**Kick-off: running humanoid robot**

University labs and robot racing teams want a full-size bipedal humanoid that runs on roads, so that they can test gaits and enter long-distance events. Their own engineers will service it. We plan 50 a year.

**What it must do**
- Stand 1.8 m tall and weigh 55 kg ready to run.
- Place and turn each foot freely. In a running stride the thigh lifts to 90 degrees forward and the knee folds to 110.
- Take a running step of 1,400 N on one foot, wherever along the foot it lands.
- Swing its arms for balance. Hands are not needed, but each arm end should hold a 1 kg test load at full stretch.
- Run for forty minutes on one charge. Allow a mean draw of 1,100 W.

**What it must fit**
- The teams' chargers and bench supplies are 48 V.
- It is moved hanging upright from a hoist with two slings, and it passes an 800 mm doorway with its arms down.
- Soles wear out. A team must be able to replace them with something from an ordinary shop.

**Safety and running**
- A stop on the robot and a stop by radio each cut every drive. The computer stays on, so that the log survives.
- The computer also stays on while the battery is changed.
- After a stop nothing may move until an operator starts it again.
- Use is on dry roads and in test halls, 0 to 35 °C, always with an attendant.

**Who makes it**
We are a small robot builder with our own machining, printing, sheet metal and electronics benches. Within reach are the usual suppliers for castings, forgings, mouldings, extrusions, heat treatment, grinding, gears, composites, coating, motors and circuit boards.

Please come back with a layout, the load cases behind it, and a plain list of what it does not meet.

## Design

**What a running step asks of each joint**

1,400 N is 2.6 times the weight of 55 kg. It sets the legs.
- Ankle: on the foot plate's tip, 130 mm ahead of the joint, 1,400 × 0.13 = 182 N m.
- Knee: with a 430 mm thigh and a 380 mm shank bent 45 degrees, the knee stands 154 mm off the line from hip to ankle, so 1,400 × 0.154 = 216 N m. On the plate's heel edge, 62 mm further back, it is 1,400 × 0.216 = 302.
- Hip roll: the hips are 91 mm from the middle, so 1,400 × 0.091 = 127 N m.

Placing and turning a foot freely takes six axes a leg. An arm that swings, spreads, turns and bends needs four. That makes twenty, with no waist, neck or wrist drive.

**Keeping weight out of the swinging leg**

The simple layout puts a drive on each joint. The knee drive's motor, gears and output bearing alone weigh 1.67 kg. At the knee they add 1.67 × 0.43² = 0.31 kg m² about the hip; at mid-thigh, 268 mm down, 0.12. So the drive sits at mid-thigh, and a 50 mm crank and one link work the shank as a parallelogram.

The price is a lever that shortens toward both ends. At 31 degrees of bend it is 41.5 mm, and the link carries 300 / 0.0415 = 7.2 kN. Beyond 31 and 99 degrees the driver lowers the torque, down to 150 N m at the ends. That suits running, since a straighter knee needs less. Each eye of the link has 2 × 6 × 12 = 144 mm², so it sees 50 MPa.

The ankle drives move up into the calf for the same reason. Two cranks and two rods tilt the foot on a cross: together they pitch it, against each other they roll it. A drive for each axis would leave pitch with one drive's 79 N m, or 91 through the same levers. Sharing gives 2 × 78.7 × 30/26 = 182 N m.

**Three hip axes through one point**

Yaw, roll and pitch meet at one point, which keeps the leg's geometry simple and the hip short. The yaw drive stands in the pelvis and turns a yoke. The yoke carries the roll drive behind and a ball bearing in front. Between them swings a gimbal that holds the pitch drive, and the thigh's two side plates fork round that drive. Roll, pitch and knee crank thus each have a second bearing opposite the drive.

**Four sizes of one drive**

Each drive has a frameless motor, a two-stage planetary set and a crossed roller output bearing. Peak torque is motor × ratio × 0.9:

- Hip pitch and knee: 14 × 23.8 × 0.9 = 300 N m
- Hip yaw and roll: 9.1 × 22.1 × 0.9 = 181 N m
- Ankle, each: 2.75 × 31.8 × 0.9 = 78.7 N m
- Arm: 1.6 × 36 × 0.9 = 52 N m

Where a link hangs on one ring alone (hip yaw, ankle cranks, all arm joints), a heavier sealed ring in the link replaces the drive's own cap and bearing. Two encoders on each driver board read the rotor and the output. The output's magnet sits on a rod through the hollow rotor shaft.

Brakes on twenty axes would add mass to legs and arms. The robot already hangs in a hoist when it is off, so there are none.

**The foot and its sole**

A bonded rubber pad would have to come from us. A bought running shoe, size 35, laces round a printed last on a 7 mm plate of 7075. With 1,400 N on the plate's tip, the toe post's edge is 94 mm back and the plate 73 mm wide there: 131,600 / (73 × 7² / 6) = 221 MPa, against about 500 at which 7075-T6 yields. It can return at each stride, so fatigue at that edge must still be calculated.

In that case the rods push with 182 / 0.03 = 6.1 kN, so the cross carries 6.1 − 1.4 = 4.7 kN. Its 10 mm pitch pin bends by 2,350 × 6.6 = 15.5 N m on each side, or 158 MPa, against some 900 at yield. Pin and cross are hardened 42CrMo4, because needles run on them.

**A torso that opens**

A load-bearing shell would have to come off for every repair. Instead, front and rear plates of 4 mm 6061, 100 mm apart, are screwed to base, deck and shoulder plates. The covers carry no leg or hoist load. Two M8 eyes in the deck take the slings.

The pack is 48 V and 25 Ah, or 1,200 Wh. Forty minutes at 1,100 W take 733 Wh. It slides out through a hatch in the back.

**Stopping without losing the log**

The stop button, the radio's relay and the brake resistor's thermostat are in series with a contactor's coil. Any of them cuts all drives. The computer runs from a 12 V converter that the contactor does not switch, and two small hold-up packs feed that during a battery change. A supervisor keeps the contactor open until a new start. When the battery cannot take braking energy, a chopper sends 57 / 4.7 = 12 A into the resistor.

**Making fifty a year**

- Most links are milled from 7075, and the thicker torso plates and lighter arm pieces from 6061. The front and rear frame plates are cut by laser. Fifty sets do not repay casting tools. Inside corners get cutter radii, and faces are reached from few sides.
- Drive housings, caps, flanges and shields are turned, then drilled and, where needed, milled.
- Rotor shafts and ankle rods are turned from 42CrMo4.
- The body's covers are printed in PA12, mostly with 2 to 2.5 mm walls and screw posts, then painted. They need no draft.
- Motors, gear sets, bearings, rod ends, batteries, computer, camera and contactor are bought.

**Cables across moving joints**

Each side has five fused branches: hip, thigh, knee, ankle and arm. Each carries 48 V and a CAN pair to its drives. Power is spread over parallel contacts: a hip branch's 20 A over five is 4 A each. Knee and ankle leads hang in loops outside the thigh, which gives them slack for the hip's motion. Leads are tied on both sides of the joints they cross.

**Order of assembly and service**

Each drive is built on the bench. The shank gets its drives, cranks, rods and foot. The thigh plates close round hip, knee drive and shank, and four M6 screws hold each finished leg under the pelvis. Then come the torso frame, electronics, side covers, arms and head, and last the other covers, the battery and the shoes. A side cover comes off only after its arm, whose shaft passes through it.

**Check against the brief**

- Height 1.8 m: met.
- Mass 55 kg: missed. The links add up to an estimated 62 kg, mostly through the leg drives, heavy bearings and steel shafts. At that mass 1,400 N is only 2.3 times the weight. Can the teams accept 62 kg? Unless they agree, 7 kg must come out before release, and the ankle drives have no torque to give up for it. Which other drives, bearings and shafts can be lighter has to be worked out; the model doesn't have that yet.
- Stride: met in range; the hip reaches 110 degrees and the knee 130. Whether the drives are fast enough is still to be worked out. At 90 degrees of hip lift only 18 of roll remain.
- 1,400 N step: to be tested. By calculation the plate and the pitch pin stay below yield. The ankle drives have nothing to spare at the toe: if their gears pass on less than the assumed 90%, they need stronger motors. There the flanks of their last sun gear go from 1,300 MPa at 50 N m to 1,630, so gear life needs a calculation. The heel asks 302 N m of the knee's 300, so the controller must land on it with a straighter knee. Rod ends, bearings and drive heating are still open.
- Arm swing: met; the shoulder pitches 150 degrees each way.
- 1 kg at the arm end: met for torque. 9.81 × 0.495 = 4.9 N m, plus about 8 for the arm, against 17 rated. The ball has no fixing, so two hook-and-loop straps are to come with the robot; the parts list lacks them so far. Each holds a load on the 32 mm tube behind the ball; the 62 mm ball keeps the strap from slipping off.
- Forty minutes: met at the allowed draw, with 61% of the pack. The true draw is to be tested.
- 48 V: met if the teams confirm that their chargers end at 13 × 4.2 = 54.6 V; the charger connects to the battery's XT90 and a bench supply to the robot's battery lead, since the robot has no charging socket.
- Doorway: met; 650 mm over the elbows, about 670 over the cable loops.
- Hoist: met by the eyes, with 31 kg on each against 140 allowed by DIN 580. A spreader bar must keep the slings off the head. It isn't in the model yet; its hooks must be 222 mm apart, like the eyes.
- Shop-bought soles: met; the 212 mm last fits the shoe's 220.
- Both stops, restart and battery change: provided for in the circuit; to be tested.
- 0 to 35 °C: to be tested.
- 50 a year: the processes suit it. Cost: not costed.

Limits and open points:
- Without brakes the robot collapses when a stop cuts the drives. In the hall the hoist can catch it; on the road it falls. People must stay beyond its fall, from where the attendant stops it by radio. Whoever presses the robot's own button stands within that fall, so we must devise a slower collapse. Before release, tests must show how far it falls and slides at full speed, and that the M8 eyes and the spreader bar bear a fall into the slings; until then it stays off the road.
- The drives' backs are open at the plugs, so rain is out.
- The ankle loses roll toward the ends of its pitch. Near the crank's stops, 70 degrees from level, full torque would load a rod with 78.7 / (0.026 × cos 70°) = 8.9 kN. So beyond 60 degrees the driver must lower the torque, a limit not yet in the drive ratings, which keeps a rod to 78.7 / (0.026 × cos 60°) = 6.1 kN. The rod ends must be tested for that.
- The legs can meet in yaw beyond about 30 degrees. The controller keeps them apart. The teams must say whether this and the lost ankle roll leave the feet free enough.

design.py (build123d, millimetres) builds the pieces and their assembly, and ends with product, the parts list, where each made piece names the folder of its shop programs. Part 1 of 5:

FILE: design.py
"""It faces -Y; +X is its left."""

import functools
import math
from bisect import bisect
from collections import defaultdict
from contextlib import contextmanager
from dataclasses import dataclass
from itertools import accumulate

from build123d import *


# ---------------------------------------------------------------- Axes and pose
HEIGHT = 1800
HIP_X, HIP_Z = 91, 900
THIGH, SHANK = 430, 380
ANKLE_Z = HIP_Z - THIGH - SHANK
SHOULDER_X, SHOULDER_Z = 283, 1415
UPPER_ARM, FOREARM = 285, 210
SIDES = {"left": 1, "right": -1}
# Degrees from the straight stance; positive is outward, forward, bent, or toes up.
# Each range is the joint's own. Beside a straight leg the other turns 30 each way before the two meet, and a hanging
# arm meets the body: the controller keeps the limbs apart. The ankle has all its roll from 40 down to 24 up; toward the ends
# of its pitch the cranks reach their stops, and little roll is left. The hip has all its roll up to 70 forward, 18 at 90,
RANGES = {"hip yaw": (-45, 45), "hip roll": (-25, 25), "hip pitch": (-45, 110), "knee": (0, 130),
          "ankle pitch": (-58, 42), "ankle roll": (-20, 20), "shoulder pitch": (-150, 150),
          "shoulder roll": (-10, 140), "arm yaw": (-90, 90), "elbow": (0, 130)}
POSE = {"left": {"hip yaw": -2, "hip roll": -1.6, "ankle roll": 1.6, "shoulder roll": -4, "arm yaw": 3, "elbow": 62},
        "right": {"hip yaw": 4, "hip roll": -1.6, "ankle roll": 1.6, "shoulder roll": -0.5, "arm yaw": -22, "elbow": 39}}

# ---------------------------------------------------------------- Fits and fastenings
PLAY = 0.04  # off a pilot or a bonded shaft
PRESS = 0.02  # on a pressed shaft, or off a bored bearing seat
SHANK_PRESS = 0.03  # s6, on a sun gear's shank
K5, N7 = 0.008, 0.015  # on the journal of a ball bearing, and off the seat of a rotor bearing
G6 = 0.01  # on the seat of the rotor bearing that floats
R6 = 0.03  # off the bore for a drawn needle cup or an h6 pin in light alloy
H6, F8, M6 = 0.005, 0.03, 0.01  # mid limits: off a shaft that needles run on, on the size under a pressed cup's needles, and on a dowel
NIP = 0.1  # stays open beside a crossed roller ring, so that the screws clamp the ring; its seats are h5 and H7
RELIEF = 0.5  # between a floor and the ring that turns
ROOT_R = 0.5  # at the shoulder of a hardened journal
LEAD = 0.5  # lead-in chamfer
SEAM = 0.4  # between covers
WINDOW_PLAY = 0.3  # on a printed and painted window, into which a bought part is glued
WALL = 2.5  # printed covers
POST_D, POST_FLOOR = 12, 4  # screw posts of the covers
PITCH = {2: 0.4, 2.5: 0.45, 3: 0.5, 4: 0.7, 5: 0.8, 6: 1, 8: 1.25}
CLEAR = {2: 2.2, 2.5: 2.9, 3: 3.4, 4: 4.5, 5: 5.5, 6: 6.6, 8: 9}
COUNTERBORE = {3: 6, 4: 8, 5: 9.5, 6: 11}
TAPPING_PILOT = 2.3
FOAM, FOAM_GAP = (60, 3, 10), 2  # a strip that presses on a battery, and what it is squeezed to
CENTRE = [(0, 0)]
X, Y, Z = Vector(1, 0, 0), Vector(0, 1, 0), Vector(0, 0, 1)

# ---------------------------------------------------------------- Drive units
SPIGOT = 1.5  # pilots between housing, end shield and cover
LUG_H, STATOR_LUG_D = 4, 6  # lugs key the ring gear to the housing, and one clocks the stator
PILOT_H, DOWEL_H = 3, 4  # above the output flange
ROTOR_BEARING_W, WAVE_SPRING_H = 5, 1
HUB_SHOULDER, HUB_LAND = 1.5, 4.5  # the disc that carries the rotor's magnet ring
SHIELD_T, SHIELD_POCKET = 7.5, 3
COVER_H, COVER_T = 13, 2
BOARD_T = 1.6
GAP_PAD, GAP_PAD_X = (20, 44, 3.5), -21.5  # leads the heat of a leg driver's bridge into the end shield
ROD_D, SHAFT_BORE = 3, 3.6  # the output encoder's rod, in the hollow rotor shaft
RING_MAGNET, MAGNET_H = (6, 20), 2  # with four poles it has no field on its axis, where the output encoder reads
MAGNET_SPIGOT, MAGNET_COLLAR = (5.5, 4), 8  # of the aluminium hub that keeps the steel shaft away from both encoder magnets
SHIELD_BOSS = 2.5  # holds the floating bearing
HEAVY_FRONT = 5  # level of the front of a heavy output ring
RETAINER_T = 3  # the plate that clamps its outer half
LATCH_NOTCH = 6  # the cover's roof is open over the plugs' latches, to so far behind the sockets' mouths
TRUNNION_BEARING = (25, 37, 7)  # 6805


@dataclass(frozen=True)
class Motor:
    """What drives of one motor diameter share."""
    name: str
    od: float
    stator_od: float
    winding_od: float
    rotor: tuple  # bore, outside
    bearing: tuple  # name, bore, outside, inner ring's outside
    sun_shank: tuple  # diameter, and the length that is pressed into the rotor shaft
    hub_holes: tuple  # circle and diameter of six holes that lighten the shaft's disc
    screw: float
    screw_circle: float
    screw_angles: tuple
    cover_bore: float
    window: float
    board_d: float
    board_screw: float
    board_circle: float
    board_angles: tuple
    pin_d: float
    pin_circle: float
    pin_angles: tuple  # thermistor, U, V, W, thermistor
    plug_pins: int
    socket_offset: float  # of the two sockets, from the middle of the window
    socket_x: float  # of their first row of pins
    kin: str = ""  # the size whose wave spring and encoder rod it shares


MOTOR_60 = Motor("Small", od=60, stator_od=48, winding_od=45, rotor=(26, 34), bearing=("688", 8, 16, 10.6), sun_shank=(6, 10),
                 hub_holes=(18, 5), screw=2.5, screw_circle=54, screw_angles=(60, 180, 300), cover_bore=49, window=30,
                 board_d=48, board_screw=2, board_circle=41, board_angles=(75, 285),
                 pin_d=1.2, pin_circle=41, pin_angles=(130, 155, 180, 205, 230), plug_pins=6, socket_offset=7.2, socket_x=15.5)
MOTOR_70 = Motor("Ankle", od=70, stator_od=58, winding_od=55, rotor=(36, 44), bearing=MOTOR_60.bearing, sun_shank=(6, 10),
                 hub_holes=(23, 8), screw=2.5, screw_circle=64, screw_angles=(60, 180, 300), cover_bore=59, window=36,
                 board_d=58, board_screw=2, board_circle=51, board_angles=(75, 285),
                 pin_d=1.4, pin_circle=51, pin_angles=(136, 158, 180, 202, 224), plug_pins=8, socket_offset=8.7, socket_x=19.5, kin="Small")
MOTOR_100 = Motor("Leg", od=100, stator_od=88, winding_od=80, rotor=(56, 66), bearing=("6802", 15, 24, 17.9), sun_shank=(10, 16),
                  hub_holes=(36, 14), screw=3, screw_circle=94, screw_angles=(45, 135, 225, 315), cover_bore=88, window=48,
                  board_d=82, board_screw=2.5, board_circle=74, board_angles=(55, 120, 240, 305),
                  pin_d=2, pin_circle=74, pin_angles=(140, 160, 180, 200, 220), plug_pins=12, socket_offset=11.7, socket_x=30)


@dataclass(frozen=True)
class Drive:
    """One size of drive. Its output looks along +Z and its sockets along +X; z = 0 is the front of its cap."""
    name: str
    motor: Motor
    od: float
    bolt: float
    bolt_circle: float
    case_angles: tuple  # screws that close the unit
    mount_angles: tuple  # screws that hold it in its link
    case_screw: float
    engage: float
    bearing: tuple  # crossed roller: bore, outside, width; the reducer has these seats also where a hub takes its place
    seal: tuple  # bore, outside, width
    proud: float  # output flange above the cap
    pilot: float
    out_bolt: float
    out_circle: float
    out_angles: tuple  # two dowels stand at 0 and 180
    dowel: float
    gear_bore: float
    gear_od: float
    lug_d: float
    lug_angles: tuple
    gear_length: float
    sun_d: float
    carrier_t: float
    stages: tuple  # face widths of the second and the first stage
    wall: float
    stack: float
    torque: tuple  # the motor's, rated and peak, N m
    grams: tuple  # stator, rotor, ring gear, carrier, sun, output bearing, heavy ring
    heavy: tuple = ()  # where a link hangs on one ring alone: the heavier crossed roller ring that takes the place of cap and bearing
    retainer: tuple = ()  # side, bore, and half the pitch of its screws
    waist: tuple = ()  # turned into the housing: diameter, and both ends from the housing's front
    planets: int = 3

    clamp_d = property(lambda d: d.heavy[0] + 7)  # of the boss that clamps the heavy ring's inner half
    lip_d = property(lambda d: d.heavy[1] - 10)  # inside what clamps its outer half
    retainer_screws = property(lambda d: [(u * d.retainer[2], v * d.retainer[2]) for u in (-1, 1) for v in (-1, 1)])

    # Levels along the axis, from the front to the back
    bearing_back = property(lambda d: -d.seal[2] - d.bearing[2])
    carrier_face = property(lambda d: -d.seal[2] - SPIGOT)
    cap_back = property(lambda d: d.bearing_back - 1)
    gear_back = property(lambda d: d.cap_back - d.gear_length)
    sun_back = property(lambda d: d.gear_back + 0.5)
    step = property(lambda d: d.gear_back - 9.5)
    wall_back = property(lambda d: d.gear_back - d.wall)
    stack_front = property(lambda d: d.wall_back - 3.5)
    stack_back = property(lambda d: d.stack_front - d.stack)
    shield_front = property(lambda d: d.stack_back - 3.5)
    housing_back = property(lambda d: d.shield_front - SPIGOT)
    magnet_front = property(lambda d: d.shield_front - ROTOR_BEARING_W)
    rear_bearing = property(lambda d: d.magnet_front + SHIELD_BOSS)
    heavy_back = property(lambda d: HEAVY_FRONT - d.heavy[2])
    shield_back = property(lambda d: d.housing_back - SHIELD_T)
    back = property(lambda d: d.shield_back - COVER_H)
    rod_length = property(lambda d: d.carrier_face - 1 - d.magnet_front)
    ratio = property(lambda d: round((1 + d.gear_bore / d.sun_d) ** 2, 1))


SIX_OF_EIGHT = (45, 90, 135, 225, 270, 315)
SMALL = Drive("Small", MOTOR_60, od=60, bolt=3, bolt_circle=52, case_angles=(0, 180), mount_angles=(45, 135, 225, 315),
              case_screw=12, engage=7, bearing=(30, 41, 5), seal=(33, 39, 3), proud=5, pilot=10,
              out_bolt=4, out_circle=22, out_angles=(60, 120, 240, 300), dowel=3,
              gear_bore=42, gear_od=46, lug_d=6, lug_angles=(90, 270), gear_length=14.5, sun_d=8.4, carrier_t=3, stages=(6.5, 4),
              wall=6.5, stack=12, torque=(0.55, 1.6), grams=(105, 34, 38, 68, 4, None, 130), heavy=(35, 60, 10),
              retainer=(64, 50, 26), waist=(52, 10.5, 22.5))
# Module 0.5, with 22, 40 and 102 teeth: the 50 N m of a running step put 1300 MPa on the last sun's flanks.
ANKLE = Drive("Ankle", MOTOR_70, od=70, bolt=3, bolt_circle=62, case_angles=(0, 180), mount_angles=SIX_OF_EIGHT,
              case_screw=12, engage=7, bearing=(40, 51, 5), seal=(43, 49, 3), proud=5, pilot=16,
              out_bolt=4, out_circle=28, out_angles=(60, 120, 240, 300), dowel=4,
              gear_bore=51, gear_od=56, lug_d=6, lug_angles=(22.5, 112.5, 202.5, 292.5), gear_length=15, sun_d=11, carrier_t=3,
              stages=(7.5, 3.5), wall=6, stack=12, torque=(0.92, 2.75), grams=(145, 46, 58, 120, 6, None, 150), heavy=(45, 70, 10),
              retainer=(72, 54, 28), waist=(62, 22, 30), planets=4)
MEDIUM = Drive("Medium", MOTOR_100, od=100, bolt=5, bolt_circle=88, case_angles=(0, 180), mount_angles=SIX_OF_EIGHT,
               case_screw=16, engage=9, bearing=(60, 76, 8), seal=(65, 73, 4), proud=9, pilot=36,
               out_bolt=5, out_circle=50, out_angles=(28, 55, 125, 152, 208, 235, 305, 332), dowel=6,
               gear_bore=74, gear_od=80, lug_d=8, lug_angles=(22.5, 112.5, 202.5, 292.5), gear_length=19.5, sun_d=20, carrier_t=4,
               stages=(9, 5), wall=6, stack=18, torque=(3, 9.1), grams=(390, 130, 122, 320, 24, 90, 350), heavy=(70, 100, 13),
               waist=(87, 14, 26))
LARGE = Drive("Large", MOTOR_100, od=124, bolt=5, bolt_circle=112, case_angles=tuple(range(30, 360, 60)),
              mount_angles=tuple(range(0, 360, 60)), case_screw=16, engage=9, bearing=(80, 96, 8), seal=(85, 93, 4),
              proud=1, pilot=50, out_bolt=6, out_circle=70, out_angles=SIX_OF_EIGHT, dowel=6,
              gear_bore=97, gear_od=103, lug_d=8, lug_angles=(15, 105, 195, 285), gear_length=21.5, sun_d=25, carrier_t=4,
              stages=(11, 5), wall=6, stack=26, torque=(4.6, 14), grams=(540, 190, 180, 610, 31, 120))

# ---------------------------------------------------------------- Hip, about the point where its three axes meet
YOKE_UNDER, YOKE_TOP, YOKE_HALF = 80, 92, 35
GIMBAL_PAD = (68, 77)  # y
YOKE_PLATE = GIMBAL_PAD[1] + 1
ROLL_SEAT = GIMBAL_PAD[1] + MEDIUM.proud
YAW_SEAT = YOKE_TOP + MEDIUM.proud
YAW_CLAMP_D, YAW_LIP_D = 78, 90  # the yoke's rim under the inner half of the yaw ring, and the hip plate's lip under the outer
CHEEK_BACK, CHEEK_FRONT = -68, -78
CHEEK_SCREWS = [(x, (YOKE_UNDER + YOKE_TOP) / 2) for x in (-27, -9, 9, 27)]
CHEEK_BEARING = (15, 28, 7)  # 6902
DOME_R, DOME_DEPTH, DOME_RISE = 44, 26, 10  # dome and cheek pass between the lifted thigh's plates at any roll
DOME_SCREW_X, DOME_RIB = 26, (8, 18.5)  # a ring rib in the dome takes its screws: width and height
DOME_SCREWS = [(-DOME_SCREW_X, DOME_RISE), (DOME_SCREW_X, DOME_RISE)]
GIMBAL_T, GIMBAL_R, GIMBAL_SINK = 14, 64, 5.5
GUARD_R, GUARD_HALF, GUARD_SPREAD, GUARD_CIRCLE = 106, 46, 40, 114  # the guard under the pitch drive
HIP_PLATE_SCREWS = [(x, y) for x in (-42, 42) for y in (-42, 42)]
YAW_CAP_SCREWS = [(x, y) for x in (-26, 26) for y in (-53, 53)]

# ---------------------------------------------------------------- Thigh, about the hip
FORK_IN, FORK_OUT = 50, 60  # the side plates' faces at the hip
HUB_HALF, THRUST_WASHER = 31, (20.2, 36, 1.5)  # the shank between the side plates
THIGH_IN, KNEE_IN, KNEE_OUT = 42, HUB_HALF + THRUST_WASHER[2] + 0.1, 44
KNEE_CHEEK, KNEE_CHEEK_Z = 40.5, -352
TAPER_START, FORK_END = -60, -114
KNEE_DRIVE_Z, KNEE_SEAT_T = -268, 5
THIGH_OUTLINE = [(0, 44), (FORK_END, 38), (KNEE_DRIVE_Z, 65), (-THIGH, 36)]  # z, radius
PITCH_SEAT = -FORK_IN + LARGE.proud
GIMBAL_X = PITCH_SEAT - LARGE.step
KNEE_SEAT = THIGH_IN + LARGE.step
SOCKET_DROOP = -30  # the sockets of both large drives look back and down
BRIDGE_Z, BRIDGE_T, BRIDGE_HALF = -186, 12, 44
BRIDGE_WINDOW = (66, 40)
BRIDGE_SCREWS = [(y, BRIDGE_Z) for y in (-28, 28)]
THIGH_NOTCH = (-165, -178, 53.5)  # top, bottom and floor of the notch across each side plate
THIGH_POCKETS = [(-52, -104, 55), (-120, -160, 52), (-199, -262, 48.5), (-268, -326, 46)]  # top, bottom, floor
THIGH_COVER_SCREWS = [(x, BRIDGE_Z) for x in (-18, 18)]
SPACER_AT, SPACER_D, SPACER_TAP = (0, -338), 12, 13
# A bar between two ears of the side plates meets the hip cheek when the thigh is right up
HIP_STOP_Y, HIP_STOP_EAR, HIP_STOP_SINK, THIGH_UP = -46, 9, 2, math.radians(RANGES["hip pitch"][1])
HIP_STOP = (HIP_STOP_Y, (CHEEK_FRONT - SPACER_D / 2 - HIP_STOP_Y * math.cos(THIGH_UP)) / math.sin(THIGH_UP))
GROMMET_AT, GROMMET_D, GROMMET_BORE = (0, -140), 22, 17
KNEE_CRANK, KNEE_LEAN, KNEE_CRANK_T = 50, 25, 10  # crank and shank lever lean forward from upright
KNEE_PIN = (-KNEE_CRANK * math.sin(math.radians(KNEE_LEAN)), KNEE_CRANK * math.cos(math.radians(KNEE_LEAN)))
LINK_BEARING, EYE_WALL = (14, 20, 12), 6  # needle cup on the shank's lever
CRANK_FACE = KNEE_SEAT - LARGE.proud - KNEE_CRANK_T
LINK_SLOT = LINK_BEARING[2] + 0.4
KNEE_BEARING = (20, 26, 12)  # needle cups of the knee and on the crank
CRANK_STUD, SLEEVE_HEAD = (17, 11), (28, 4)
CRANK_BEARING, CRANK_RACE, CRANK_BOSS = (25, 32, 12), (20, 25, 12.5), 38  # the crank's far journal in the inner plate
KNEE_SHAFT, KNEE_SHAFT_BORE, KNEE_FLAT = (KNEE_BEARING[0] - H6, 90), 12, 9
KNEE_STOP, KNEE_STOP_R, KNEE_SLOT = (10, 80), 28, 11  # the ends of a pin through the shank run in curved slots of the side plates
KNEE_SWING = RANGES["knee"][1] - math.degrees((KNEE_SLOT - KNEE_STOP[0]) / KNEE_STOP_R)
LEVER_SCREW = (CRANK_FACE + 5, KNEE_PIN[1])
THIGH_COVER_ROWS = [(-330, 50, -68, 62, 5), (-296, 51, -74, 70, 5), (-258, 53, -77, 73, 5), (-200, 55, -63, 64, 5),
                    (-135, 57, -45, 52, 5), (-100, 58, -43, 48, 5)]  # z, half width, front, back, fullness
THIGH_BACK_COVER = (-284, -150)
THIGH_PANEL = (36, 4)  # half width and height of the front cover's raised middle
THIGH_BEVEL = (-49, -128, 35)  # y and z from which that middle is bevelled off, and the slope

# ---------------------------------------------------------------- Shank about the knee; foot about the ankle
SHANK_HALF, SHANK_BULGE, BULGE_FLAT, BULGE_RUN = 34, 39, 14, 34  # beside each drive it comes through the covers and sheds the heat
SHANK_BACK, ANKLE_SEAT = 14, -18
SHANK_FRONT = ANKLE_SEAT - HEAVY_FRONT + NIP
ANKLE_DRIVES = {"upper": (-90, 1), "lower": (-186, -1)}  # z, and the side to which the crank points
ANKLE_CRANK, CRANK_RISE, ROD_Y = 26, 12, -48
CRANK_SWING, CRANK_HALF = 70, 16  # lugs on the retainer stop the crank's flanks so far from level, short of its dead points
ROD_BALL = (26, -30, 4)  # on the foot
BALL_D, BALL_W, EYE_LENGTH, EYE_THREAD = 13, 14, 30, 15  # M6 rod end
CLEVIS_GAP, CLEVIS_CHEEK, CLEVIS_DEPTH = BALL_W + 0.06, 5, 10.5  # each ball sits in a fork, which its screw draws shut on it
ROD_SCREW, ROD_SCREW_THREAD, ROD_SCREW_HEAD = (6, 22), (5, 8), (10, 3)  # shoulder screw: diameters and lengths
ROD_BODY, ROD_THREAD, ROD_INSET = {"upper": 10, "lower": 8}, 18, 20
ANKLE_BEARING, ANKLE_WASHER = (10, 14, 10), (10.2, 20, 1.5)  # needle cups and thrust washers of both axes
ANKLE_GAP, POST_IN = 11, 12.1  # the faces of the shank's fork and of the foot's posts
END_PLAY = (0.1, 0.15)  # at each washer of the fork, and of the posts, which are screwed on
CROSS_SIDE, CROSS_HALF = (face - ANKLE_WASHER[2] - play for face, play in zip((ANKLE_GAP, POST_IN), END_PLAY))
ANKLE_FLAT = 4.4  # on the pitch pin, for the set screw in the cross
ANKLE_HALF = ANKLE_GAP + ANKLE_BEARING[2]
SHANK_COVER_ROWS = [(-300, 30, -52, 24, 7), (-258, 35, -62, 46, 8), (-223, 38.5, -67, 60, 10), (-186, 39, -69, 61, 12), (-90, 39, -69, 61, 12),
                    (-56, 39, -66, 60, 10), (-44, 37.5, -58, 53, 8)]
SHANK_COVER_T, SHANK_SEAM, SHIN_END, FLANK_WINDOW = 2, -5, -234, 54
SHIN_SCREW, CALF_SCREW = (-14, -138), (4, -138)
SHIN_SLOTS, SHIN_SLOT = [(-7, -68), (7, -68)], (22, 4)
SOLE_T, FOOT_T, UPPER_T = 30, 7, 4
FOOT_UNDER = SOLE_T - ANKLE_Z
FOOT_TOP = FOOT_UNDER + FOOT_T
FOOT_OUTLINE = [(26, -130, 20), (40, -90, 60), (30, 62, 26)]
SHOE_OPENING = [(41, -48, 14), (41, -5, 60), (32, 62, 28)]
POST_T = 12
POST_Y = POST_IN + POST_T / 2
POST_SCREW_X, TOE_BEAM_HALF = 13, 6
# Along the shoe from the ankle: left, right, bottom, top, fullness above and below, widest line
SOLE_ROWS = [(-80, -16, 16, 8, 28, (5, 5), 16), (-70, -34, 34, 2, 31, (6, 7), 14), (-42, -49, 49, 0, 32, (6, 9), 12),
             (20, -51, 51, 0, 31, (6, 9), 12), (85, -56, 56, 1, 31, (6, 9), 14), (125, -49, 49, 11, 34, (6, 7), 21),
             (148, -33, 33, 20, 38, (5, 5), 28), (158, -14, 14, 27, 41, (4, 4), 33)]
UPPER_ROWS = [(-75, -14, 14, 22, 72, (3, 6), 34), (-66, -30, 30, 18, 84, (3.5, 6), 34), (-40, -44, 44, 16, 86, (4, 6), 34),
              (20, -48, 48, 16, 92, (4.5, 6), 34), (52, -50, 50, 16, 90, (3, 6), 34), (90, -52, 52, 17, 72, (2.6, 6), 35),
              (123, -45, 45, 22, 62, (2.6, 6), 38), (144, -30, 30, 28, 56, (2.5, 5), 41), (153, -12, 12, 33, 50, (2.5, 4), 43)]
LACES, LACE_D = [(55, 87), (67, 82), (79, 76), (91, 70)], 6
TONGUE_HALF, THROAT = 13, -100  # the upper is slit on both sides of the tongue, so far forward
TOE_ROOM, LAST_HEEL = 8, (-30, FOOT_TOP + 12)  # y and z behind and above which the last is cut away

# ---------------------------------------------------------------- Pelvis and torso, in the robot's frame
PELVIS_HALF, PELVIS_DEPTH = 144, 60
PELVIS_UNDER, PELVIS_TOP = HIP_Z + YAW_SEAT - MEDIUM.cap_back, 1055
PELVIS_FLOOR = 8
WAIST_D, WAIST_PILOT, WAIST_CIRCLE = 80, 54, 68
BOX_X, BOX_Z, BOX_SIZE = 57, 1043, (108, 48, 100)  # hold-up battery boxes
BOX_SCREWS = [(x, -24.5) for x in (-46, 46)]
HOLD_UP = (76, 38, 92)
HOLD_UP_PLUG, HOLD_UP_FOAM_Z = 28, 16
BUMPER = (16, 18, 12)  # one half under each box
FRAME_Y, FRAME_T = 50, 4
FRAME_OUT = FRAME_Y + FRAME_T
BASE_UNDER, BASE_TOP, BASE_HALF = 1110, 1120, 96
DECK_UNDER, DECK_TOP, DECK_HALF = 1496, 1506, 122
SHOULDER_PLATE, SHOULDER_PLATE_HALF = (135, 150), 35
FRAME_OUTLINE = [(BASE_HALF, BASE_UNDER, 4), (BASE_HALF, 1225, 40), (140, 1310, 40), (SHOULDER_PLATE[1], 1372, 10),
                 (SHOULDER_PLATE[1], 1456, 6), (112, DECK_TOP, 6)]
BASE_SCREWS = [(x, (BASE_UNDER + BASE_TOP) / 2) for x in (-88, -50, 50, 88)]
DECK_SCREWS = [(x, (DECK_UNDER + DECK_TOP) / 2) for x in (-95, -45, 45, 95)]
SHOULDER_SCREW_Z = (-28, 28)
BATTERY = (150, 130, 150)
BATTERY_LEDGE = (24, 50)
BATTERY_SCREW, BATTERY_EAR_T = (86, 1156), 12  # a captive thumb screw in the pack's ear
TRAY_T, TRAY_H = 2, 26
TRAY_SCREWS = [(x, y) for x in (-58, 58) for y in (-28, 28)]
BATTERY_Y, BATTERY_Z = FOAM_GAP - FRAME_Y, BASE_TOP + TRAY_T
RAIL_D = 16  # two rails hold the battery down; their screws' play sets them on it
RAILS = [(x, BATTERY_Z + BATTERY[2] + 0.2 + RAIL_D / 2) for x in (-64, 64)]
COMPUTER, COMPUTER_Z = (120, 48, 100), 1415
COMPUTER_SCREWS = [(x, z) for x in (-50, 50) for z in (-40, 40)]
POWER_BOARD, POWER_BOARD_Z, STANDOFF = (284, 76), 1378, 6
POWER_BOARD_SCREWS = [(0, 32), *((x * s, z) for x, z in ((122, 32), (107, -3), (35, -15)) for s in (-1, 1))]
CONTACTOR, CONTACTOR_Z = (44, 30, 40), 1456
CONTACTOR_SCREWS, CONTACTOR_STUDS = [(-29, 0), (29, 0)], [(0, -10), (0, 10)]
RESISTOR, RESISTOR_AT, RESISTOR_SCREWS = (100, 18, 40), (-60, 1400), [(-55, 0), (55, 0)]  # takes the braking energy
IMU, IMU_Z, IMU_SCREWS = (28, 14, 30), 1142, [(-19, 0), (19, 0)]
VENTS = [(x, z) for x in (-86, 86) for z in (1317, 1390)]
VENT_PITCH, VENT_HOLE = 7.5, 4
FAN, FAN_T, FAN_SCREWS = 40, 20, [(-16, -16), (16, 16)]
OVAL_Z, EYE_PITCH, EYE_D = 1303, 34, 22  # the oval holds the power button over the camera's two eyes
OVAL_EYES = [(0, k * EYE_PITCH) for k in (-1, 0, 1)]
BUTTON_Z, BUTTON_LENGTH = OVAL_Z + EYE_PITCH, 28
CAMERA_Z, CAMERA_SCREWS = OVAL_Z - EYE_PITCH / 2, [(0, -36), (0, 36)]
CAMERA_FLOOR, BEZEL_T = -96, 2
LIGHT, LIGHT_Y, LIGHT_Z = (108, 8), -85, 1178
STOP_Z, WELL_R, WELL_SCREWS = 1496, 27, [(-19, 0), (19, 0)]
WELL_Z, STOP_Y, STOP_LENGTH = 1503, -70, 26
EYE_X, EYE_BOSS = 111, (21, 10)
COLLAR_SCREW, COLLAR_SEAT = (0, 1537), -40
NECK_D, NECK_BORE, NECK_PILOT, NECK_FOOT, NECK_CIRCLE, NECK_SPIGOT = 45, 24, 36, 96, 64, 36
NECK_HOLLOW = 31  # below the spigot
TORSO_ROWS = [(1098, 116, -78, 92, (4, 3.2)), (1130, 122, -86, 98, (4, 3.2)), (1173, 133, -93, 102, (4, 3.2)),
              (1248, 163, -101, 106, (4, 3.2)), (1334, 168, -105, 110, (4, 3.2)), (1420, 168, -104, 110, (4, 3.2)),
              (1470, 163, -95, 104, (4, 3.4)), (1505, 148, -79, 86, (4, 3.8)), (1525, 116, -57, 60, (4, 4))]
COLLAR_ROWS = [(1449, 96, -94, 0, 4), (1457, 108, -103, 0, 5), (1472, 116, -99, 0, 6), (1495, 119, -88, 0, 6), (1521, 108, -56, 0, 5)]
PANEL_OUTLINE = [(74, 1118, 22), (110, 1225, 200), (135, 1305, 200), (146, 1440, 400), (149, 1540)]  # chest and back
SHOULDER_CAP = [(140, 74, 94), (192, 52, 57)]  # x, half depth, half height
CHEST_SCREWS = [(x * s, z) for x, z in ((92, 1245), (100, 1472)) for s in (-1, 1)]
BACK_SCREWS = [(x * s, z) for x, z in ((58, 1312), (72, 1482)) for s in (-1, 1)]
HATCH_SCREWS, HATCH_SEAT, HATCH_PEGS, PEG_D = [(-87, 1195), (87, 1195)], 90, [(-87.5, 1222), (87.5, 1222)], 8
HATCH_TOP = 1298
SIDE_SCREWS, SIDE_FOOT_SCREW = [(-39, 0), (39, 0)], [(-20, (BASE_UNDER + BASE_TOP) / 2)]
ARMPIT, FLANK = (36, 1328), (12, 1160)  # y, z of the cable ways in the side covers
ARMPIT_BOSS = (161, 168)  # x

# ---------------------------------------------------------------- Head
CHIN, HEAD_SEAM, NECK_TOP = 1580, 8, 1617
HEAD_ROWS = [(CHIN, 61, -42, 42, 4), (1590, 67, -48, 48, 4), (1614, 68, -50, 50, 4), (1630, 66, -53, 53, 3.4), (1670, 77, -68, 68, 2.8),
             (1728, 85, -80, 80, 2.6), (1760, 78, -76, 76, 2.5), (1785, 56, -56, 56, 2.3), (1796, 32, -32, 32, 2.1), (HEIGHT, 10, -10, 10, 2)]
OPENING_Z = 1621
OPENING = [(-90, 48, 70, 1754, 30), (90, 44, 49, 1705, 35)]  # y, half width below and above, top, corner radius
BROW = (1752, 1786)
HEAD_SCREWS = [(x * s, z) for x, z in ((46, 1600), (36, 1762)) for s in (-1, 1)]
NECK_SCREWS, NECK_WAY = [(0, 1588), (0, 1611)], (0, 1600)  # the radio's lead leaves the neck between them
RADIO, RADIO_Y, RADIO_Z = (36, 10, 18), -40, 1603

# ---------------------------------------------------------------- Arm, about the shoulder; elbow and forearm about the elbow
ARM_SEAT_DEPTH, ARM_BOSS = 3, RETAINER_T + RELIEF  # the recess for a drive, and the boss by which a link passes a retainer
PITCH_FACE = SHOULDER_PLATE[1] + NIP
SHAFT_D, SHAFT_END, SHAFT_FLOOR = 34, -34, 5
COLLAR_X, COLLAR_HALF, COLLAR_BACK, COLLAR_SLIT = -56, 23, 28, 4
PINCH_SCREWS, PINCH_SEAT = [(-50.5, 21.5), (-39.5, 21.5)], 18
KEY_SCREW, KEY_SEAT, KEY_HOLE = (-47, 0), -27, 4.1  # its tip clocks the shaft in the collar
ARM_HALF, ARM_PLATE_T = 33, 6  # half depth of the arm; plates on the small outputs
FORK_HALF, FORK_TOP, FORK_FLOOR, FORK_CORNER = 31, 35, (-52, -44), 9
FORK_BACK = -ARM_HALF - ARM_BOSS
FORK_FRONT, ROLL_ZERO = FORK_BACK - ARM_PLATE_T, SMALL.proud - ARM_HALF
SKIN_T = 1.5  # the plates on the shoulder's front and the upper arm's back
FORK_PLATE_SCREWS = [(x, z) for x in (-24, 24) for z in (-39, 24)]
ARM_WEB, ARM_WEB_SCREWS = (-140, -54), [(x, z) for x in (-16, 16) for z in (-135, -60)]
FRAME_X, FRAME_BAR, FRAME_RIB = 25, 8, 10
FRAME_SCREWS = [(x, y) for x in (-FRAME_X, FRAME_X) for y in (-28, 28)]
CUFF, CUFF_HALF, CUFF_GRIP, CUFF_NECK = (-235, -203), 36, 16, 12
ARM_YAW_SEAT = -221
ELBOW_TOP = UPPER_ARM + CUFF[0] - 1
ELBOW_ZERO, ELBOW_OUT, ELBOW_HALF, ELBOW_UNDER, ELBOW_ROOF = -32, 42, 33.5, -45, 10
ELBOW_FLOOR = ELBOW_ZERO - SMALL.cap_back + ARM_SEAT_DEPTH
ELBOW_FRONT, ELBOW_BACK, ELBOW_SCREW, ELBOW_SEAT = -20, 34, (-30, 42), -17.5
FOREARM_FLOOR = (-51, -44)
TUBE, BALL, BALL_SOCKET = (28, 32), 62, 8  # the tube ends BALL_SOCKET short of the ball's centre

# ---------------------------------------------------------------- Sockets and their nets
SOCKET_INSET = 8.5  # from a board's edge to the first row of pins
SOCKET_MOUTH, PEG_AHEAD, PEGS = 8.9, 4.32, {2: [0], 4: [0], 6: [0], 8: [-2.35, 2.35], 12: [-5.35, 5.35]}  # Micro-Fit 3.0 headers, by their pins
BUS_PINS = {pins: [*["GND"] * (pins // 2 - 1), "CAN_L", *["+48V"] * (pins // 2 - 1), "CAN_H"] for pins in (6, 8, 12)}
# x, pins, blade fuse and greatest lasting (rms) current in A. That is 70% of the fuse at most, and under 5 A a contact.
BRANCHES = {"arm": (46.5, 6, 15, 8), "hip": (65.5, 12, 30, 20), "thigh": (89, 12, 30, 20), "knee": (112.5, 12, 30, 20), "ankle": (133, 8, 20, 14)}
BRANCH_TIES, BRANCH_TIE_Z = {"hip": 82, "thigh": 96, "knee": 110, "ankle": 123}, 1294  # on the rear frame
LOGIC_AMPS, MAIN_AMPS, BRAKE_AMPS = 2, 44, 12
CAN_BUSES = [f"{side}_{limb}".upper() for side in SIDES for limb in ("arm", "leg")]
# On the power board: kind, x in the robot, upper (1) or lower edge, and the nets from pin 1 on
POWER_SOCKETS = {
    "battery": ("XT90", 0, -1, ["GND", "VBAT"]),
    "contactor": ("XT90", -102, 1, ["VMOTOR", "VBAT"]),
    "coil": ("JST PH", -34, 1, ["RUN", "COIL"]),
    "brake resistor": ("XT30", -76, 1, ["BRAKE", "BRAKE_FEED"]),
    "brake thermostat": ("JST PH", -63, 1, ["AUX", "COOL"]),
    "power button": ("JST PH", -15.5, -1, ["BUTTON", "ENABLE"]),
    "start": ("JST PH", 34, 1, ["START", "GND", "READY"]),
    "stop button": ("JST PH", -52, 1, ["COOL", "STOP_LOOP"]),
    "radio": ("JST PH", 52, 1, ["AUX", "GND", "STOP_LOOP", "RUN", "LEFT_ARM_H", "LEFT_ARM_L"]),
    "computer": ("Micro-Fit", 72, 1, ["GND", "GND", "+12V", "+12V"]),
    "buses": ("JST PH", 96, 1, [f"{bus}_{wire}" for bus in CAN_BUSES for wire in "HL"]),
    **{f"{side} fans": ("JST PH", way * 25, -1, ["AUX", "GND"] * 2) for side, way in SIDES.items()},
    **{f"{side} hold-up": ("Micro-Fit", way * 35, -1, ["GND", f"HOLD_{side.upper()}"]) for side, way in SIDES.items()},
    **{f"{side} {name}": ("Micro-Fit", way * x, -1, [
        net.replace("+48V", f"V_{side}_{name}").replace("CAN", f"{side}_{'arm' if name == 'arm' else 'leg'}").upper() for net in BUS_PINS[pins]])
       for side, way in SIDES.items() for name, (x, pins, *_) in BRANCHES.items()},
}


# ================================================================ Modelling helpers
AXES = {"x": X, "y": Y, "z": Z}
ON_BASE = (Align.CENTER, Align.CENTER, Align.MIN)
UPRIGHT = Plane((0, 0, 0), x_dir=Z, z_dir=Y)


def at(axis, level):
    """A sketch plane across an axis. Its coordinates are (y, z), (x, z) or (x, y)."""
    return {"x": Plane.YZ.offset(level), "y": Plane.XZ.offset(-level), "z": Plane.XY.offset(level)}[axis]


def spot(axis, level, point):
    return at(axis, level).from_local_coords(point)


def ring(circle, angles, turn=0, centre=(0, 0)):
    """Points on a bolt circle."""
    return [(centre[0] + circle / 2 * math.cos(math.radians(a + turn)),
             centre[1] + circle / 2 * math.sin(math.radians(a + turn))) for a in angles]


def shifted(points, u, v):
    return [(a + u, b + v) for a, b in points]


def symmetric(corners):
    """A whole outline from the corners of its right half."""
    return [*corners, *((-c[0], *c[1:]) for c in reversed(corners))]


def contour(corners, mode=Mode.ADD):
    """Sketches a polygon; a third number rounds that corner."""
    face = Face(Wire.make_polygon([c[:2] for c in corners]))
    for u, v, *radius in corners:
        if radius:
            face = face.fillet_2d(radius[0], [face.vertices().sort_by_distance((u, v, 0))[0]])
    add(face, mode=mode)


def panel(u0, u1, v0, v1, radius=0, mode=Mode.ADD):
    """Sketches a rectangle between its edges."""
    with Locations(((u0 + u1) / 2, (v0 + v1) / 2)):
        if radius:
            RectangleRounded(abs(u1 - u0), abs(v1 - v0), radius, mode=mode)
        else:
            Rectangle(abs(u1 - u0), abs(v1 - v0), mode=mode)


def lever(a, radius_a, b, radius_b, mode=Mode.ADD):
    """Sketches two circles joined by their tangents."""
    a, b = Vector(a), Vector(b)
    way = (b - a).normalized()
    angle = math.degrees(math.acos((radius_a - radius_b) / (b - a).length))
    left, right = way.rotate(Axis.Z, angle), way.rotate(Axis.Z, -angle)
    add(Face(Wire([Edge.make_three_point_arc(a + left * radius_a, a - way * radius_a, a + right * radius_a),
                   Edge.make_line(a + right * radius_a, b + right * radius_b),
                   Edge.make_three_point_arc(b + right * radius_b, b + way * radius_b, b + left * radius_b),
                   Edge.make_line(b + left * radius_b, a + left * radius_a)])), mode=mode)


@contextmanager
def extruded(axis, start, end, mode=Mode.ADD):
    """A sketch, extruded along an axis from one level to another."""
    with BuildSketch(at(axis, start)) as sketch:
        yield sketch
    extrude(sketch.sketch, amount=end - start, dir=AXES[axis], mode=mode)


def pocket(axis, start, end):
    return extruded(axis, start, end, Mode.SUBTRACT)


def rods(axis, start, end, points, d):
    way = AXES[axis] * math.copysign(1, end - start)
    return [Solid.make_cylinder(d / 2, abs(end - start), Plane(spot(axis, start, p), z_dir=way)) for p in points]


def bosses(axis, start, end, points, d):
    add(rods(axis, start, end, points, d))


def holes(axis, mouth, end, points, d, lead=0):
    """Holes from the level of their mouth to that of their end, with a chamfer if lead is given."""
    add(rods(axis, mouth, end, points, d), mode=Mode.SUBTRACT)
    if lead:
        way = AXES[axis] * math.copysign(1, end - mouth)
        add([Solid.make_cone(d / 2 + lead, d / 2, lead, Plane(spot(axis, mouth, p), z_dir=way)) for p in points], mode=Mode.SUBTRACT)


def countersunk(axis, mouth, end, points, size, deeper=0):
    """For ISO 10642 heads."""
    holes(axis, mouth, end, points, CLEAR[size], lead=(2.24 * size - CLEAR[size]) / 2 + deeper)


def counterbored(axis, mouth, seat, end, points, size):
    holes(axis, mouth, end, points, CLEAR[size])
    holes(axis, mouth, seat, points, COUNTERBORE[size])


def turned(profile):
    """Revolves (diameter, z) corners about Z; a third number chamfers that corner."""
    corners, points = [Vector(c[0] / 2, c[1]) for c in profile], []
    for k, corner in enumerate(corners):
        neighbours = (corners[k - 1], corners[(k + 1) % len(corners)])
        points += [corner + (n - corner).normalized() * profile[k][2] for n in neighbours] if profile[k][2:] else [corner]
    with BuildSketch(Plane.XZ) as sketch:
        contour([(p.X, p.Y) for p in points])
    revolve(sketch.sketch, Axis.Z)


def round_roots(part, journal, level):
    """Rounds the corners where a journal meets a shoulder, at that level on either side of z = 0."""
    fillet([edge for edge in part.edges().filter_by(GeomType.CIRCLE)
            if math.isclose(edge.radius, journal / 2) and math.isclose(abs(edge.arc_center.Z), level)], ROOT_R)


def sleeve(bore, outside, length):
    with BuildPart() as part:
        turned([(bore, 0), (outside, 0), (outside, length), (bore, length)])
    return part.part


def out_points(d, turn=0, centre=(0, 0)):
    return ring(d.out_circle, d.out_angles, turn, centre)


def mount_points(d, turn=0, centre=(0, 0)):
    return ring(d.bolt_circle, d.mount_angles, turn, centre)


def front_points(d, turn=0, centre=(0, 0)):
    """All the tapped holes in the front of a housing."""
    return ring(d.bolt_circle, d.mount_angles + d.case_angles, turn, centre)


def output_face(d, axis, face, far, turn=0, sunk=False, blind=False):
    """Pilot bore, dowel holes and screw holes of a link that sits on a drive's output flange."""
    holes(axis, face, face + math.copysign(PILOT_H + RELIEF, far - face) if blind else far, CENTRE, d.pilot, LEAD)
    holes(axis, face, far, ring(d.out_circle, (0, 180), turn), d.dowel, 0.3)
    if sunk:
        countersunk(axis, far, face, out_points(d, turn), d.out_bolt)
    else:
        holes(axis, far, face, out_points(d, turn), CLEAR[d.out_bolt])


def heavy_seat(d, axis, zero, way, mouth=None, centre=(0, 0), turn=90):
    """A floor with a capless drive behind it and the heavy ring before it. The drive's z = 0 lies at zero, and it looks along way."""
    back, shoulder, front = (zero + way * level for level in (d.cap_back, d.heavy_back, HEAVY_FRONT - NIP))
    if mouth is not None:
        holes(axis, mouth, back, [centre], d.od, LEAD)
    holes(axis, front, shoulder, [centre], d.heavy[1], LEAD)
    holes(axis, shoulder, shoulder - way * RELIEF, [centre], d.lip_d)
    holes(axis, back, shoulder, [centre], d.bearing[1])
    countersunk(axis, shoulder, back, front_points(d, turn, centre), d.bolt, RELIEF)


def round_hollows(sketch, radius, where):
    """Rounds those corners of a sketch at which its edges meet at an angle, and for which where(corner) holds."""
    def is_sharp(corner):
        a, b = (edge.tangent_at(k) for edge in sketch.edges() for k in (0, 1) if (edge.position_at(k) - Vector(corner)).length < 1e-4)
        return abs(a.dot(b)) < 0.999

    fillet([corner for corner in sketch.vertices() if where(corner) and is_sharp(corner)], radius)


# ================================================================ Sculpted bodies
def cross_section(x, y0, y1, z0, z1, above, below, mid):
    """A superellipse across X, widest at mid. Fullness above and below: 2 is an ellipse, 6 nearly square."""
    y, half, edges = (y0 + y1) / 2, (y1 - y0) / 2, []
    for high, power in ((z1 - mid, above), (z0 - mid, below)):
        turns = [k * math.pi / 400 for k in range(401)]
        rise = [math.sin(t) ** (2 / power) if 0 < k < 400 else 0 for k, t in enumerate(turns)]
        fine = [Vector(x, y + half * math.copysign(abs(math.cos(t)) ** (2 / power), math.cos(t)), mid + high * r) for t, r in zip(turns, rise)]
        run = [0, *accumulate((b - a).length for a, b in zip(fine, fine[1:]))]
        spots = [(bisect(run, s := run[-1] * k / 12) - 1, s) for k in range(1, 12)]
        points = [fine[0], *(fine[i] + (fine[i + 1] - fine[i]) * ((s - run[i]) / (run[i + 1] - run[i])) for i, s in spots), fine[-1]]
        ways = [Z * math.copysign(run[-1] / 12, way * high) for way in (1, -1)]
        edges.append(Edge.make_spline(points, ways, parameters=list(range(13)), scale=False))
    return Wire(edges)


def even(rows):
    """Rows at even steps, on curves that pass through the given ones and never overshoot them."""
    steps = [math.hypot(b[0] - a[0], max(abs(v - u) for u, v in zip(a[1:5], b[1:5]))) for a, b in zip(rows, rows[1:])]
    rates = [[(v - u) / h for u, v in zip(a, b)] for a, b, h in zip(rows, rows[1:], steps)]
    slopes = [rates[0], *([2 * p * q / (p + q) if p * q > 0 else 0 for p, q in zip(a, b)] for a, b in zip(rates, rates[1:])), rates[-1]]
    out, count = [], max(round(sum(steps) / 18), 16)
    for i in range(count):
        s, k = i * sum(steps) / (count - 1), 0
        while k < len(steps) - 1 and s > steps[k]:
            s, k = s - steps[k], k + 1
        t, h = s / steps[k], steps[k]
        out.append([(1 + 2 * t) * (1 - t) ** 2 * a + t * (1 - t) ** 2 * h * p + t * t * (3 - 2 * t) * b + t * t * (t - 1) * h * q
                    for a, b, p, q in zip(rows[k], rows[k + 1], slopes[k], slopes[k + 1])])
    return out


def body(rows, plane, wall=0, ends=(0, 0)):
    """A smooth solid through rows, less wall all round; ends draws its first and last row in."""
    rows = [[*r[:5], *(r[5] if isinstance(r[5], tuple) else (r[5], r[5])), r[6]] for r in rows]
    near = [(rows[max(k - 1, 0)], rows[min(k + 1, len(rows) - 1)]) for k in range(len(rows))]
    rows = [[r[0], *(r[i] + wall * math.hypot(1, (b[i] - a[i]) / (b[0] - a[0])) * (1 if i % 2 else -1) for i in range(1, 5)), *r[5:]]
            for r, (a, b) in zip(rows, near)]
    rows[0][0] += ends[0]
    rows[-1][0] -= ends[1]
    return Solid.make_loft([plane * cross_section(*r) for r in even(rows)])


def column(rows, wall=0, ends=(0, 0)):
    """An upright body from rows of z, half width, front, back and fullness."""
    return body([(z, -half, half, front, back, full, (front + back) / 2) for z, half, front, back, full in rows], UPRIGHT, wall, ends)


def posts(axis, foot, far, points, inside, d=POST_D):
    """Screw posts of a cover, from the frame into its wall."""
    add([solid for post in rods(axis, foot, far, points, d) for solid in (post & inside).solids()])


def post_holes(axis, foot, far, points, size):
    holes(axis, far, foot, points, CLEAR[size])
    holes(axis, far, foot + math.copysign(POST_FLOOR, far - foot), points, COUNTERBORE[size] + 0.5)


# ================================================================ Torso covers
FAR = 220  # beyond every cover


@functools.cache
def torso(wall=0):
    """The torso's skin; with a wall, the room inside it, which is open below."""
    return column(TORSO_ROWS, wall, (-wall, wall))


@functools.cache
def torso_shell():
    return torso() - torso(WALL)


@functools.cache
def chest():
    """The skin with its raised collar."""
    return torso() + column(COLLAR_ROWS)


def panel_outline(grow=0):
    contour(symmetric([(x + grow, z - grow * (k == 0), *r) for k, (x, z, *r) in enumerate(PANEL_OUTLINE)]))


def hatch_outline(grow=0):
    contour(symmetric([(100 + grow, BASE_UNDER - grow, 12), (100 + grow, HATCH_TOP + grow, 12)]))


def well_outline(radius):
    lever((0, WELL_Z), radius, (0, WELL_Z + 60), radius)


def neck_and_eye_ways():
    with pocket("z", DECK_TOP, CHIN):
        Circle(NECK_FOOT / 2 + SEAM)
        with Locations((-EYE_X, 0), (EYE_X, 0)):
            RectangleRounded(EYE_BOSS[0] + 1, 40, 9)


def vent_points():
    """Nineteen holes in a hexagon, for each field."""
    field = [((i + j / 2) * VENT_PITCH, j * VENT_PITCH * math.sqrt(3) / 2) for i in range(-2, 3) for j in range(-2, 3) if abs(i + j) < 3]
    return [p for vent in VENTS for p in shifted(field, *vent)]


def camera_recess(y, grow):
    with BuildSketch(at("y", y)) as sketch:
        lever((0, OVAL_Z + EYE_PITCH + 2), 21 + grow, (0, OVAL_Z - EYE_PITCH - 2), 19 + grow)
    return sketch.sketch


def make_chest_shell():
    with BuildPart() as part:
        add(chest() - torso(WALL))
        with extruded("y", -FAR, -6 - SEAM, Mode.INTERSECT):
            panel_outline()
        posts("y", -FRAME_OUT, -FAR, CHEST_SCREWS, torso(WALL / 2))
        holes("y", -FRAME_OUT, -FRAME_OUT - 10, CHEST_SCREWS, 5)
        # Ducts make the fans draw through the vents
        for outside, bore in zip(*(rods("y", -FRAME_OUT - FAN_T - 1, -FAR, VENTS, d) for d in (FAN - 1, FAN - 4))):
            add(((outside - bore) & torso(WALL / 2)).solids())
        # The camera's recess, in a pad behind the wall
        add(Solid.extrude(camera_recess(CAMERA_FLOOR + WALL, 11).face(), -Y * 20) & torso(WALL / 2))
        loft([camera_recess(CAMERA_FLOOR, 0), camera_recess(CAMERA_FLOOR - 12, 11)], mode=Mode.SUBTRACT)
        holes("y", -FAR, -FRAME_OUT, shifted(OVAL_EYES, 0, OVAL_Z), EYE_D + 0.5)
        with pocket("y", -FAR, 0):
            well_outline(WELL_R + SEAM)
            with Locations((0, LIGHT_Z)):
                SlotOverall(LIGHT[0] + WINDOW_PLAY, LIGHT[1] + WINDOW_PLAY)
            with Locations(*vent_points()):
                RegularPolygon(VENT_HOLE / 2, 6, major_radius=False, rotation=30)
        neck_and_eye_ways()
    return part.part


def make_back_cover():
    """With louvres for the cooling air"""
    with BuildPart() as part:
        add(torso_shell())
        with extruded("y", -6, FAR, Mode.INTERSECT):
            panel_outline()
        with pocket("y", FRAME_OUT, FAR):
            hatch_outline(SEAM)
        posts("y", FRAME_OUT, FAR, BACK_SCREWS, torso(WALL / 2))
        post_holes("y", FRAME_OUT, FAR, BACK_SCREWS, 4)
        with pocket("y", FRAME_OUT, FAR):
            with Locations((0, 1390)), GridLocations(84, 12, 2, 6):
                SlotOverall(64, 5)
        neck_and_eye_ways()
    return part.part

def make_battery_hatch():
    """A rib from post to post steadies the pack, and two pegs carry the hatch while its screws are out"""
    x, z = HATCH_SCREWS[1]
    with BuildPart() as part:
        add(torso_shell())
        with extruded("y", FRAME_OUT, FAR, Mode.INTERSECT):
            hatch_outline()
        posts("y", FRAME_OUT, FAR, HATCH_SCREWS + HATCH_PEGS, torso(WALL / 2))
        bosses("y", FRAME_OUT, FRAME_OUT - 18, HATCH_PEGS, PEG_D - 0.4)
        chamfer([edge for face in part.faces().group_by(Axis.Y)[0] for edge in face.edges()], 1.5)
        rib = Solid.make_box(2 * x, 40, FOAM[2]).moved(Pos(-x, BATTERY_Y + BATTERY[1] + FOAM_GAP, z - FOAM[2] / 2))
        add((rib & torso(WALL / 2)).solids())
        counterbored("y", FAR, HATCH_SEAT, FRAME_OUT, HATCH_SCREWS, 4)
    return part.part


def shoulder_cap(wall=0):
    (x0, depth0, height0), (x1, depth1, height1) = SHOULDER_CAP
    rims = [Wire([Edge.make_ellipse(height - 1.3 * wall, depth - 1.3 * wall, Plane((x, 0, SHOULDER_Z), x_dir=Z, z_dir=X))])
            for x, depth, height in ((x0 - wall, depth0, height0), (x1 - wall, depth1, height1))]
    return Solid.make_loft(rims, ruled=True)


@functools.cache
def make_left_side_cover():
    cap_screws = shifted(SIDE_SCREWS, 0, SHOULDER_Z)
    with BuildPart() as part:
        add(torso() + shoulder_cap() - torso(WALL) - shoulder_cap(WALL))
        with pocket("y", -FAR, FAR):
            panel_outline(SEAM)
            panel(-FAR, SEAM / 2, HIP_Z, HEIGHT)
        with pocket("y", FRAME_OUT, FAR):
            hatch_outline(SEAM)
        bosses("x", SHOULDER_PLATE[1], SHOULDER_CAP[1][0] - 1, cap_screws, POST_D)
        post_holes("x", SHOULDER_PLATE[1], FAR, cap_screws, 4)
        posts("x", BASE_HALF, FAR, SIDE_FOOT_SCREW, torso(WALL / 2))
        post_holes("x", BASE_HALF, FAR, SIDE_FOOT_SCREW, 4)
        bosses("x", *ARMPIT_BOSS, [ARMPIT], GROMMET_D + 2 * WALL)
        with pocket("x", BASE_HALF, FAR):
            with Locations((0, SHOULDER_Z)):
                Circle(SHAFT_D / 2 + 1.5)
            with Locations(ARMPIT):
                Circle(GROMMET_D / 2)
            with Locations(FLANK):
                RectangleRounded(64, 52, 14)
    return part.part


def make_right_side_cover():
    with BuildPart() as part:
        add(make_left_side_cover())
        mirror(about=Plane.YZ, mode=Mode.REPLACE)
    return part.part


def make_collar_well():
    with BuildPart() as part:
        with extruded("y", -FAR, -FRAME_OUT):
            well_outline(WELL_R)
        add(chest(), mode=Mode.INTERSECT)
        with pocket("y", -FAR, -FRAME_OUT - POST_FLOOR):
            well_outline(WELL_R - 2)
        bosses("y", -FRAME_OUT, STOP_Y, [(0, STOP_Z)], 30)  # brings the button out to where a palm meets it
        holes("y", -FRAME_OUT, STOP_Y + POST_FLOOR, [(0, STOP_Z)], 24)
        holes("y", -FAR, 0, [(0, STOP_Z)], 16.2)  # IEC 60947 panel hole, 16 mm
        holes("y", -FAR, 0, shifted(WELL_SCREWS, 0, STOP_Z), CLEAR[3])
    return part.part


def make_camera_bezel():
    with BuildPart() as part:
        with extruded("y", CAMERA_FLOOR - BEZEL_T, CAMERA_FLOOR):
            SlotCenterToCenter(2 * EYE_PITCH + 4, 35, rotation=90)
        holes("y", CAMERA_FLOOR - BEZEL_T, CAMERA_FLOOR, OVAL_EYES[:2], EYE_D + 1, 0.8)
        holes("y", CAMERA_FLOOR - BEZEL_T, CAMERA_FLOOR, OVAL_EYES[2:], EYE_D + 0.3)  # IEC 60947 panel hole, 22 mm
    return part.part


def make_battery_box():
    wide, deep, high = BOX_SIZE
    with BuildPart() as part:
        with extruded("y", -deep, 0):
            RectangleRounded(wide, high, 6)
        chamfer(part.faces().sort_by(Axis.Y)[0].edges(), 2)
        with pocket("y", -HOLD_UP[1] - FOAM_GAP, 0), Locations((0, HOLD_UP_FOAM_Z)):
            Rectangle(FOAM[0] + 2, FOAM[2] + 2)
        with pocket("y", -HOLD_UP[1] - SEAM, 0):
            Rectangle(HOLD_UP[0] + SEAM, HOLD_UP[2] + SEAM)
            with Locations((-46, 16), (46, 16)):
                RectangleRounded(10, 60, 3)
        # The grip: a ledge over a half-round dish
        with pocket("y", -deep, -deep + 7):
            with Locations((0, -3)):
                Ellipse(21, 24)
            panel(-30, 30, -3, 30, mode=Mode.SUBTRACT)
        with extruded("y", -deep - 3, -deep):
            SlotOverall(44, 5)
        with pocket("z", 0, high):
            for x in (-HOLD_UP_PLUG, HOLD_UP_PLUG):
                panel(x - 8, x + 8, -HOLD_UP[1] + 2, -HOLD_UP[1] + 14, 2)
        post_holes("y", 0, -deep, BOX_SCREWS, 4)
    return part.part


# ================================================================ Head
def make_neck_collar():
    bore, inside = NECK_D + 0.3, NECK_FOOT - 2 * WALL
    with BuildPart() as part:
        turned([(NECK_FOOT, DECK_TOP), (NECK_FOOT, 1529), (76, 1547), (54, 1551), (49, 1557), (bore, 1557),
                (bore, 1549, 1), (74, 1544.5), (inside, 1528), (inside, DECK_TOP)])
        bosses("y", -bore / 2 + 1, COLLAR_SEAT, [COLLAR_SCREW], POST_D)
        holes("z", DECK_TOP, CHIN, CENTRE, bore)
        counterbored("y", -FAR, COLLAR_SEAT, 0, [COLLAR_SCREW], 4)
    return part.part


def head_opening(grow=0):
    rims = []
    for y, below, above, top, radius in OPENING:
        with BuildSketch(at("y", y)) as rim:
            contour(symmetric([(below + grow, OPENING_Z - grow, 4 + grow), (above + grow, top + grow, radius + grow)]))
        rims.append(rim.sketch.face().outer_wire())
    return Solid.make_loft(rims, ruled=True)


@functools.cache
def head_shell():
    """The hollow ring, with its screw posts and the socket for the neck."""
    with BuildPart() as part:
        add(column(HEAD_ROWS) - head_opening())
        add(column(HEAD_ROWS[:-1], WALL, (WALL, 1)) - head_opening(WALL), mode=Mode.SUBTRACT)
        posts("y", -FAR, FAR, HEAD_SCREWS, column(HEAD_ROWS[:-1], WALL / 2), 10)
        posts("y", 0, FAR, NECK_SCREWS, column(HEAD_ROWS[:-1], WALL / 2), 13)
        with extruded("z", CHIN + 1, OPENING_Z - 1):
            Circle(NECK_SPIGOT / 2 + POST_FLOOR + 1)
            panel(HEAD_SCREWS[0][0], HEAD_SCREWS[1][0], HEAD_SEAM - 3, HEAD_SEAM + 3)
        holes("z", CHIN, NECK_TOP + 1, CENTRE, NECK_SPIGOT + 0.2)
        turned([(NECK_D + 0.6, CHIN + 1), (NECK_D + 0.6, CHIN - 9), (NECK_D + 4, CHIN - 9), (NECK_D + 20, CHIN + 1)])  # the flare under the chin
    return part.part


def make_head_front():
    with BuildPart() as part:
        add(head_shell())
        split(bisect_by=at("y", HEAD_SEAM), keep=Keep.TOP)
        holes("y", HEAD_SEAM, HEAD_SEAM - 12, HEAD_SCREWS, TAPPING_PILOT)
        with pocket("y", -FAR, -30):
            with Locations((0, RADIO_Z)):
                RectangleRounded(RADIO[0] + WINDOW_PLAY, RADIO[2] + WINDOW_PLAY, 2)
        holes("y", 0, -30, [NECK_WAY], 12)
        with pocket("z", CHIN, NECK_TOP + 1):
            panel(-NECK_SPIGOT / 2 - 0.2, NECK_SPIGOT / 2 + 0.2, -1, HEAD_SEAM)
        with pocket("z", CHIN, CHIN - 10):
            panel(-NECK_D / 2 - 0.4, NECK_D / 2 + 0.4, -1, HEAD_SEAM)
    return part.part


def make_head_back():
    with BuildPart() as part:
        add(head_shell())
        split(bisect_by=at("y", HEAD_SEAM), keep=Keep.BOTTOM)
        post_holes("y", HEAD_SEAM, FAR, HEAD_SCREWS, 3)
        counterbored("y", FAR, NECK_SPIGOT / 2 + POST_FLOOR, 0, NECK_SCREWS, 5)
    return part.part


def make_brow_cover():
    with BuildPart() as part:
        add(column(HEAD_ROWS, -1.6))
        with extruded("y", -FAR, -8, Mode.INTERSECT):
            panel(-FAR, FAR, *BROW)
        add(column(HEAD_ROWS, -0.1), mode=Mode.SUBTRACT)
    return part.part


# ================================================================ Leg covers and shoe
def make_hip_dome():
    """Its axis is Z, its rim on z = 0."""
    screws = shifted(DOME_SCREWS, 0, -DOME_RISE)
    with BuildPart() as part:
        with BuildSketch(Plane.XZ):
            Ellipse(DOME_R, DOME_DEPTH)
            Ellipse(DOME_R - WALL, DOME_DEPTH - WALL, mode=Mode.SUBTRACT)
            panel(DOME_SCREW_X - DOME_RIB[0] / 2, DOME_SCREW_X + DOME_RIB[0] / 2, 0, DOME_RIB[1])
            panel(0, FAR, 0, FAR, mode=Mode.INTERSECT)
        revolve(axis=Axis.Z)
        holes("z", 0, 12, screws, TAPPING_PILOT)
    return part.part


def guard_sector(inset=0):
    apex, reach = inset / math.sin(math.radians(GUARD_SPREAD)), FAR * math.tan(math.radians(GUARD_SPREAD))
    contour([(0, -apex), (-reach, -FAR - apex), (reach, -FAR - apex)])


def make_hip_guard():
    """A hollow sector under the gimbal, with a flange on its ring. The pitch drive's lead is tied to its rear wall."""
    face = GIMBAL_X + GIMBAL_T
    with BuildPart() as part:
        with extruded("x", -GUARD_HALF, GUARD_HALF):
            Circle(GUARD_R)
        fillet(part.edges().filter_by(GeomType.CIRCLE), 3)
        holes("x", -GUARD_HALF, GUARD_HALF, CENTRE, 2 * (GIMBAL_R + SEAM))
        with pocket("x", WALL - GUARD_HALF, GUARD_HALF - WALL):
            guard_sector(WALL)
            Circle(GUARD_R - WALL, mode=Mode.INTERSECT)
        bosses("x", face, face + 3, CENTRE, 2 * GUARD_R - 2)
        holes("x", face, face + 3, CENTRE, MOTOR_100.od + 2)
        with extruded("x", -GUARD_HALF, GUARD_HALF, Mode.INTERSECT):
            guard_sector()
        holes("x", face, face + 3, guard_points()[2:], CLEAR[3])
    return part.part


def guard_points():
    return ring(GUARD_CIRCLE, (60, 120, 240, 300))
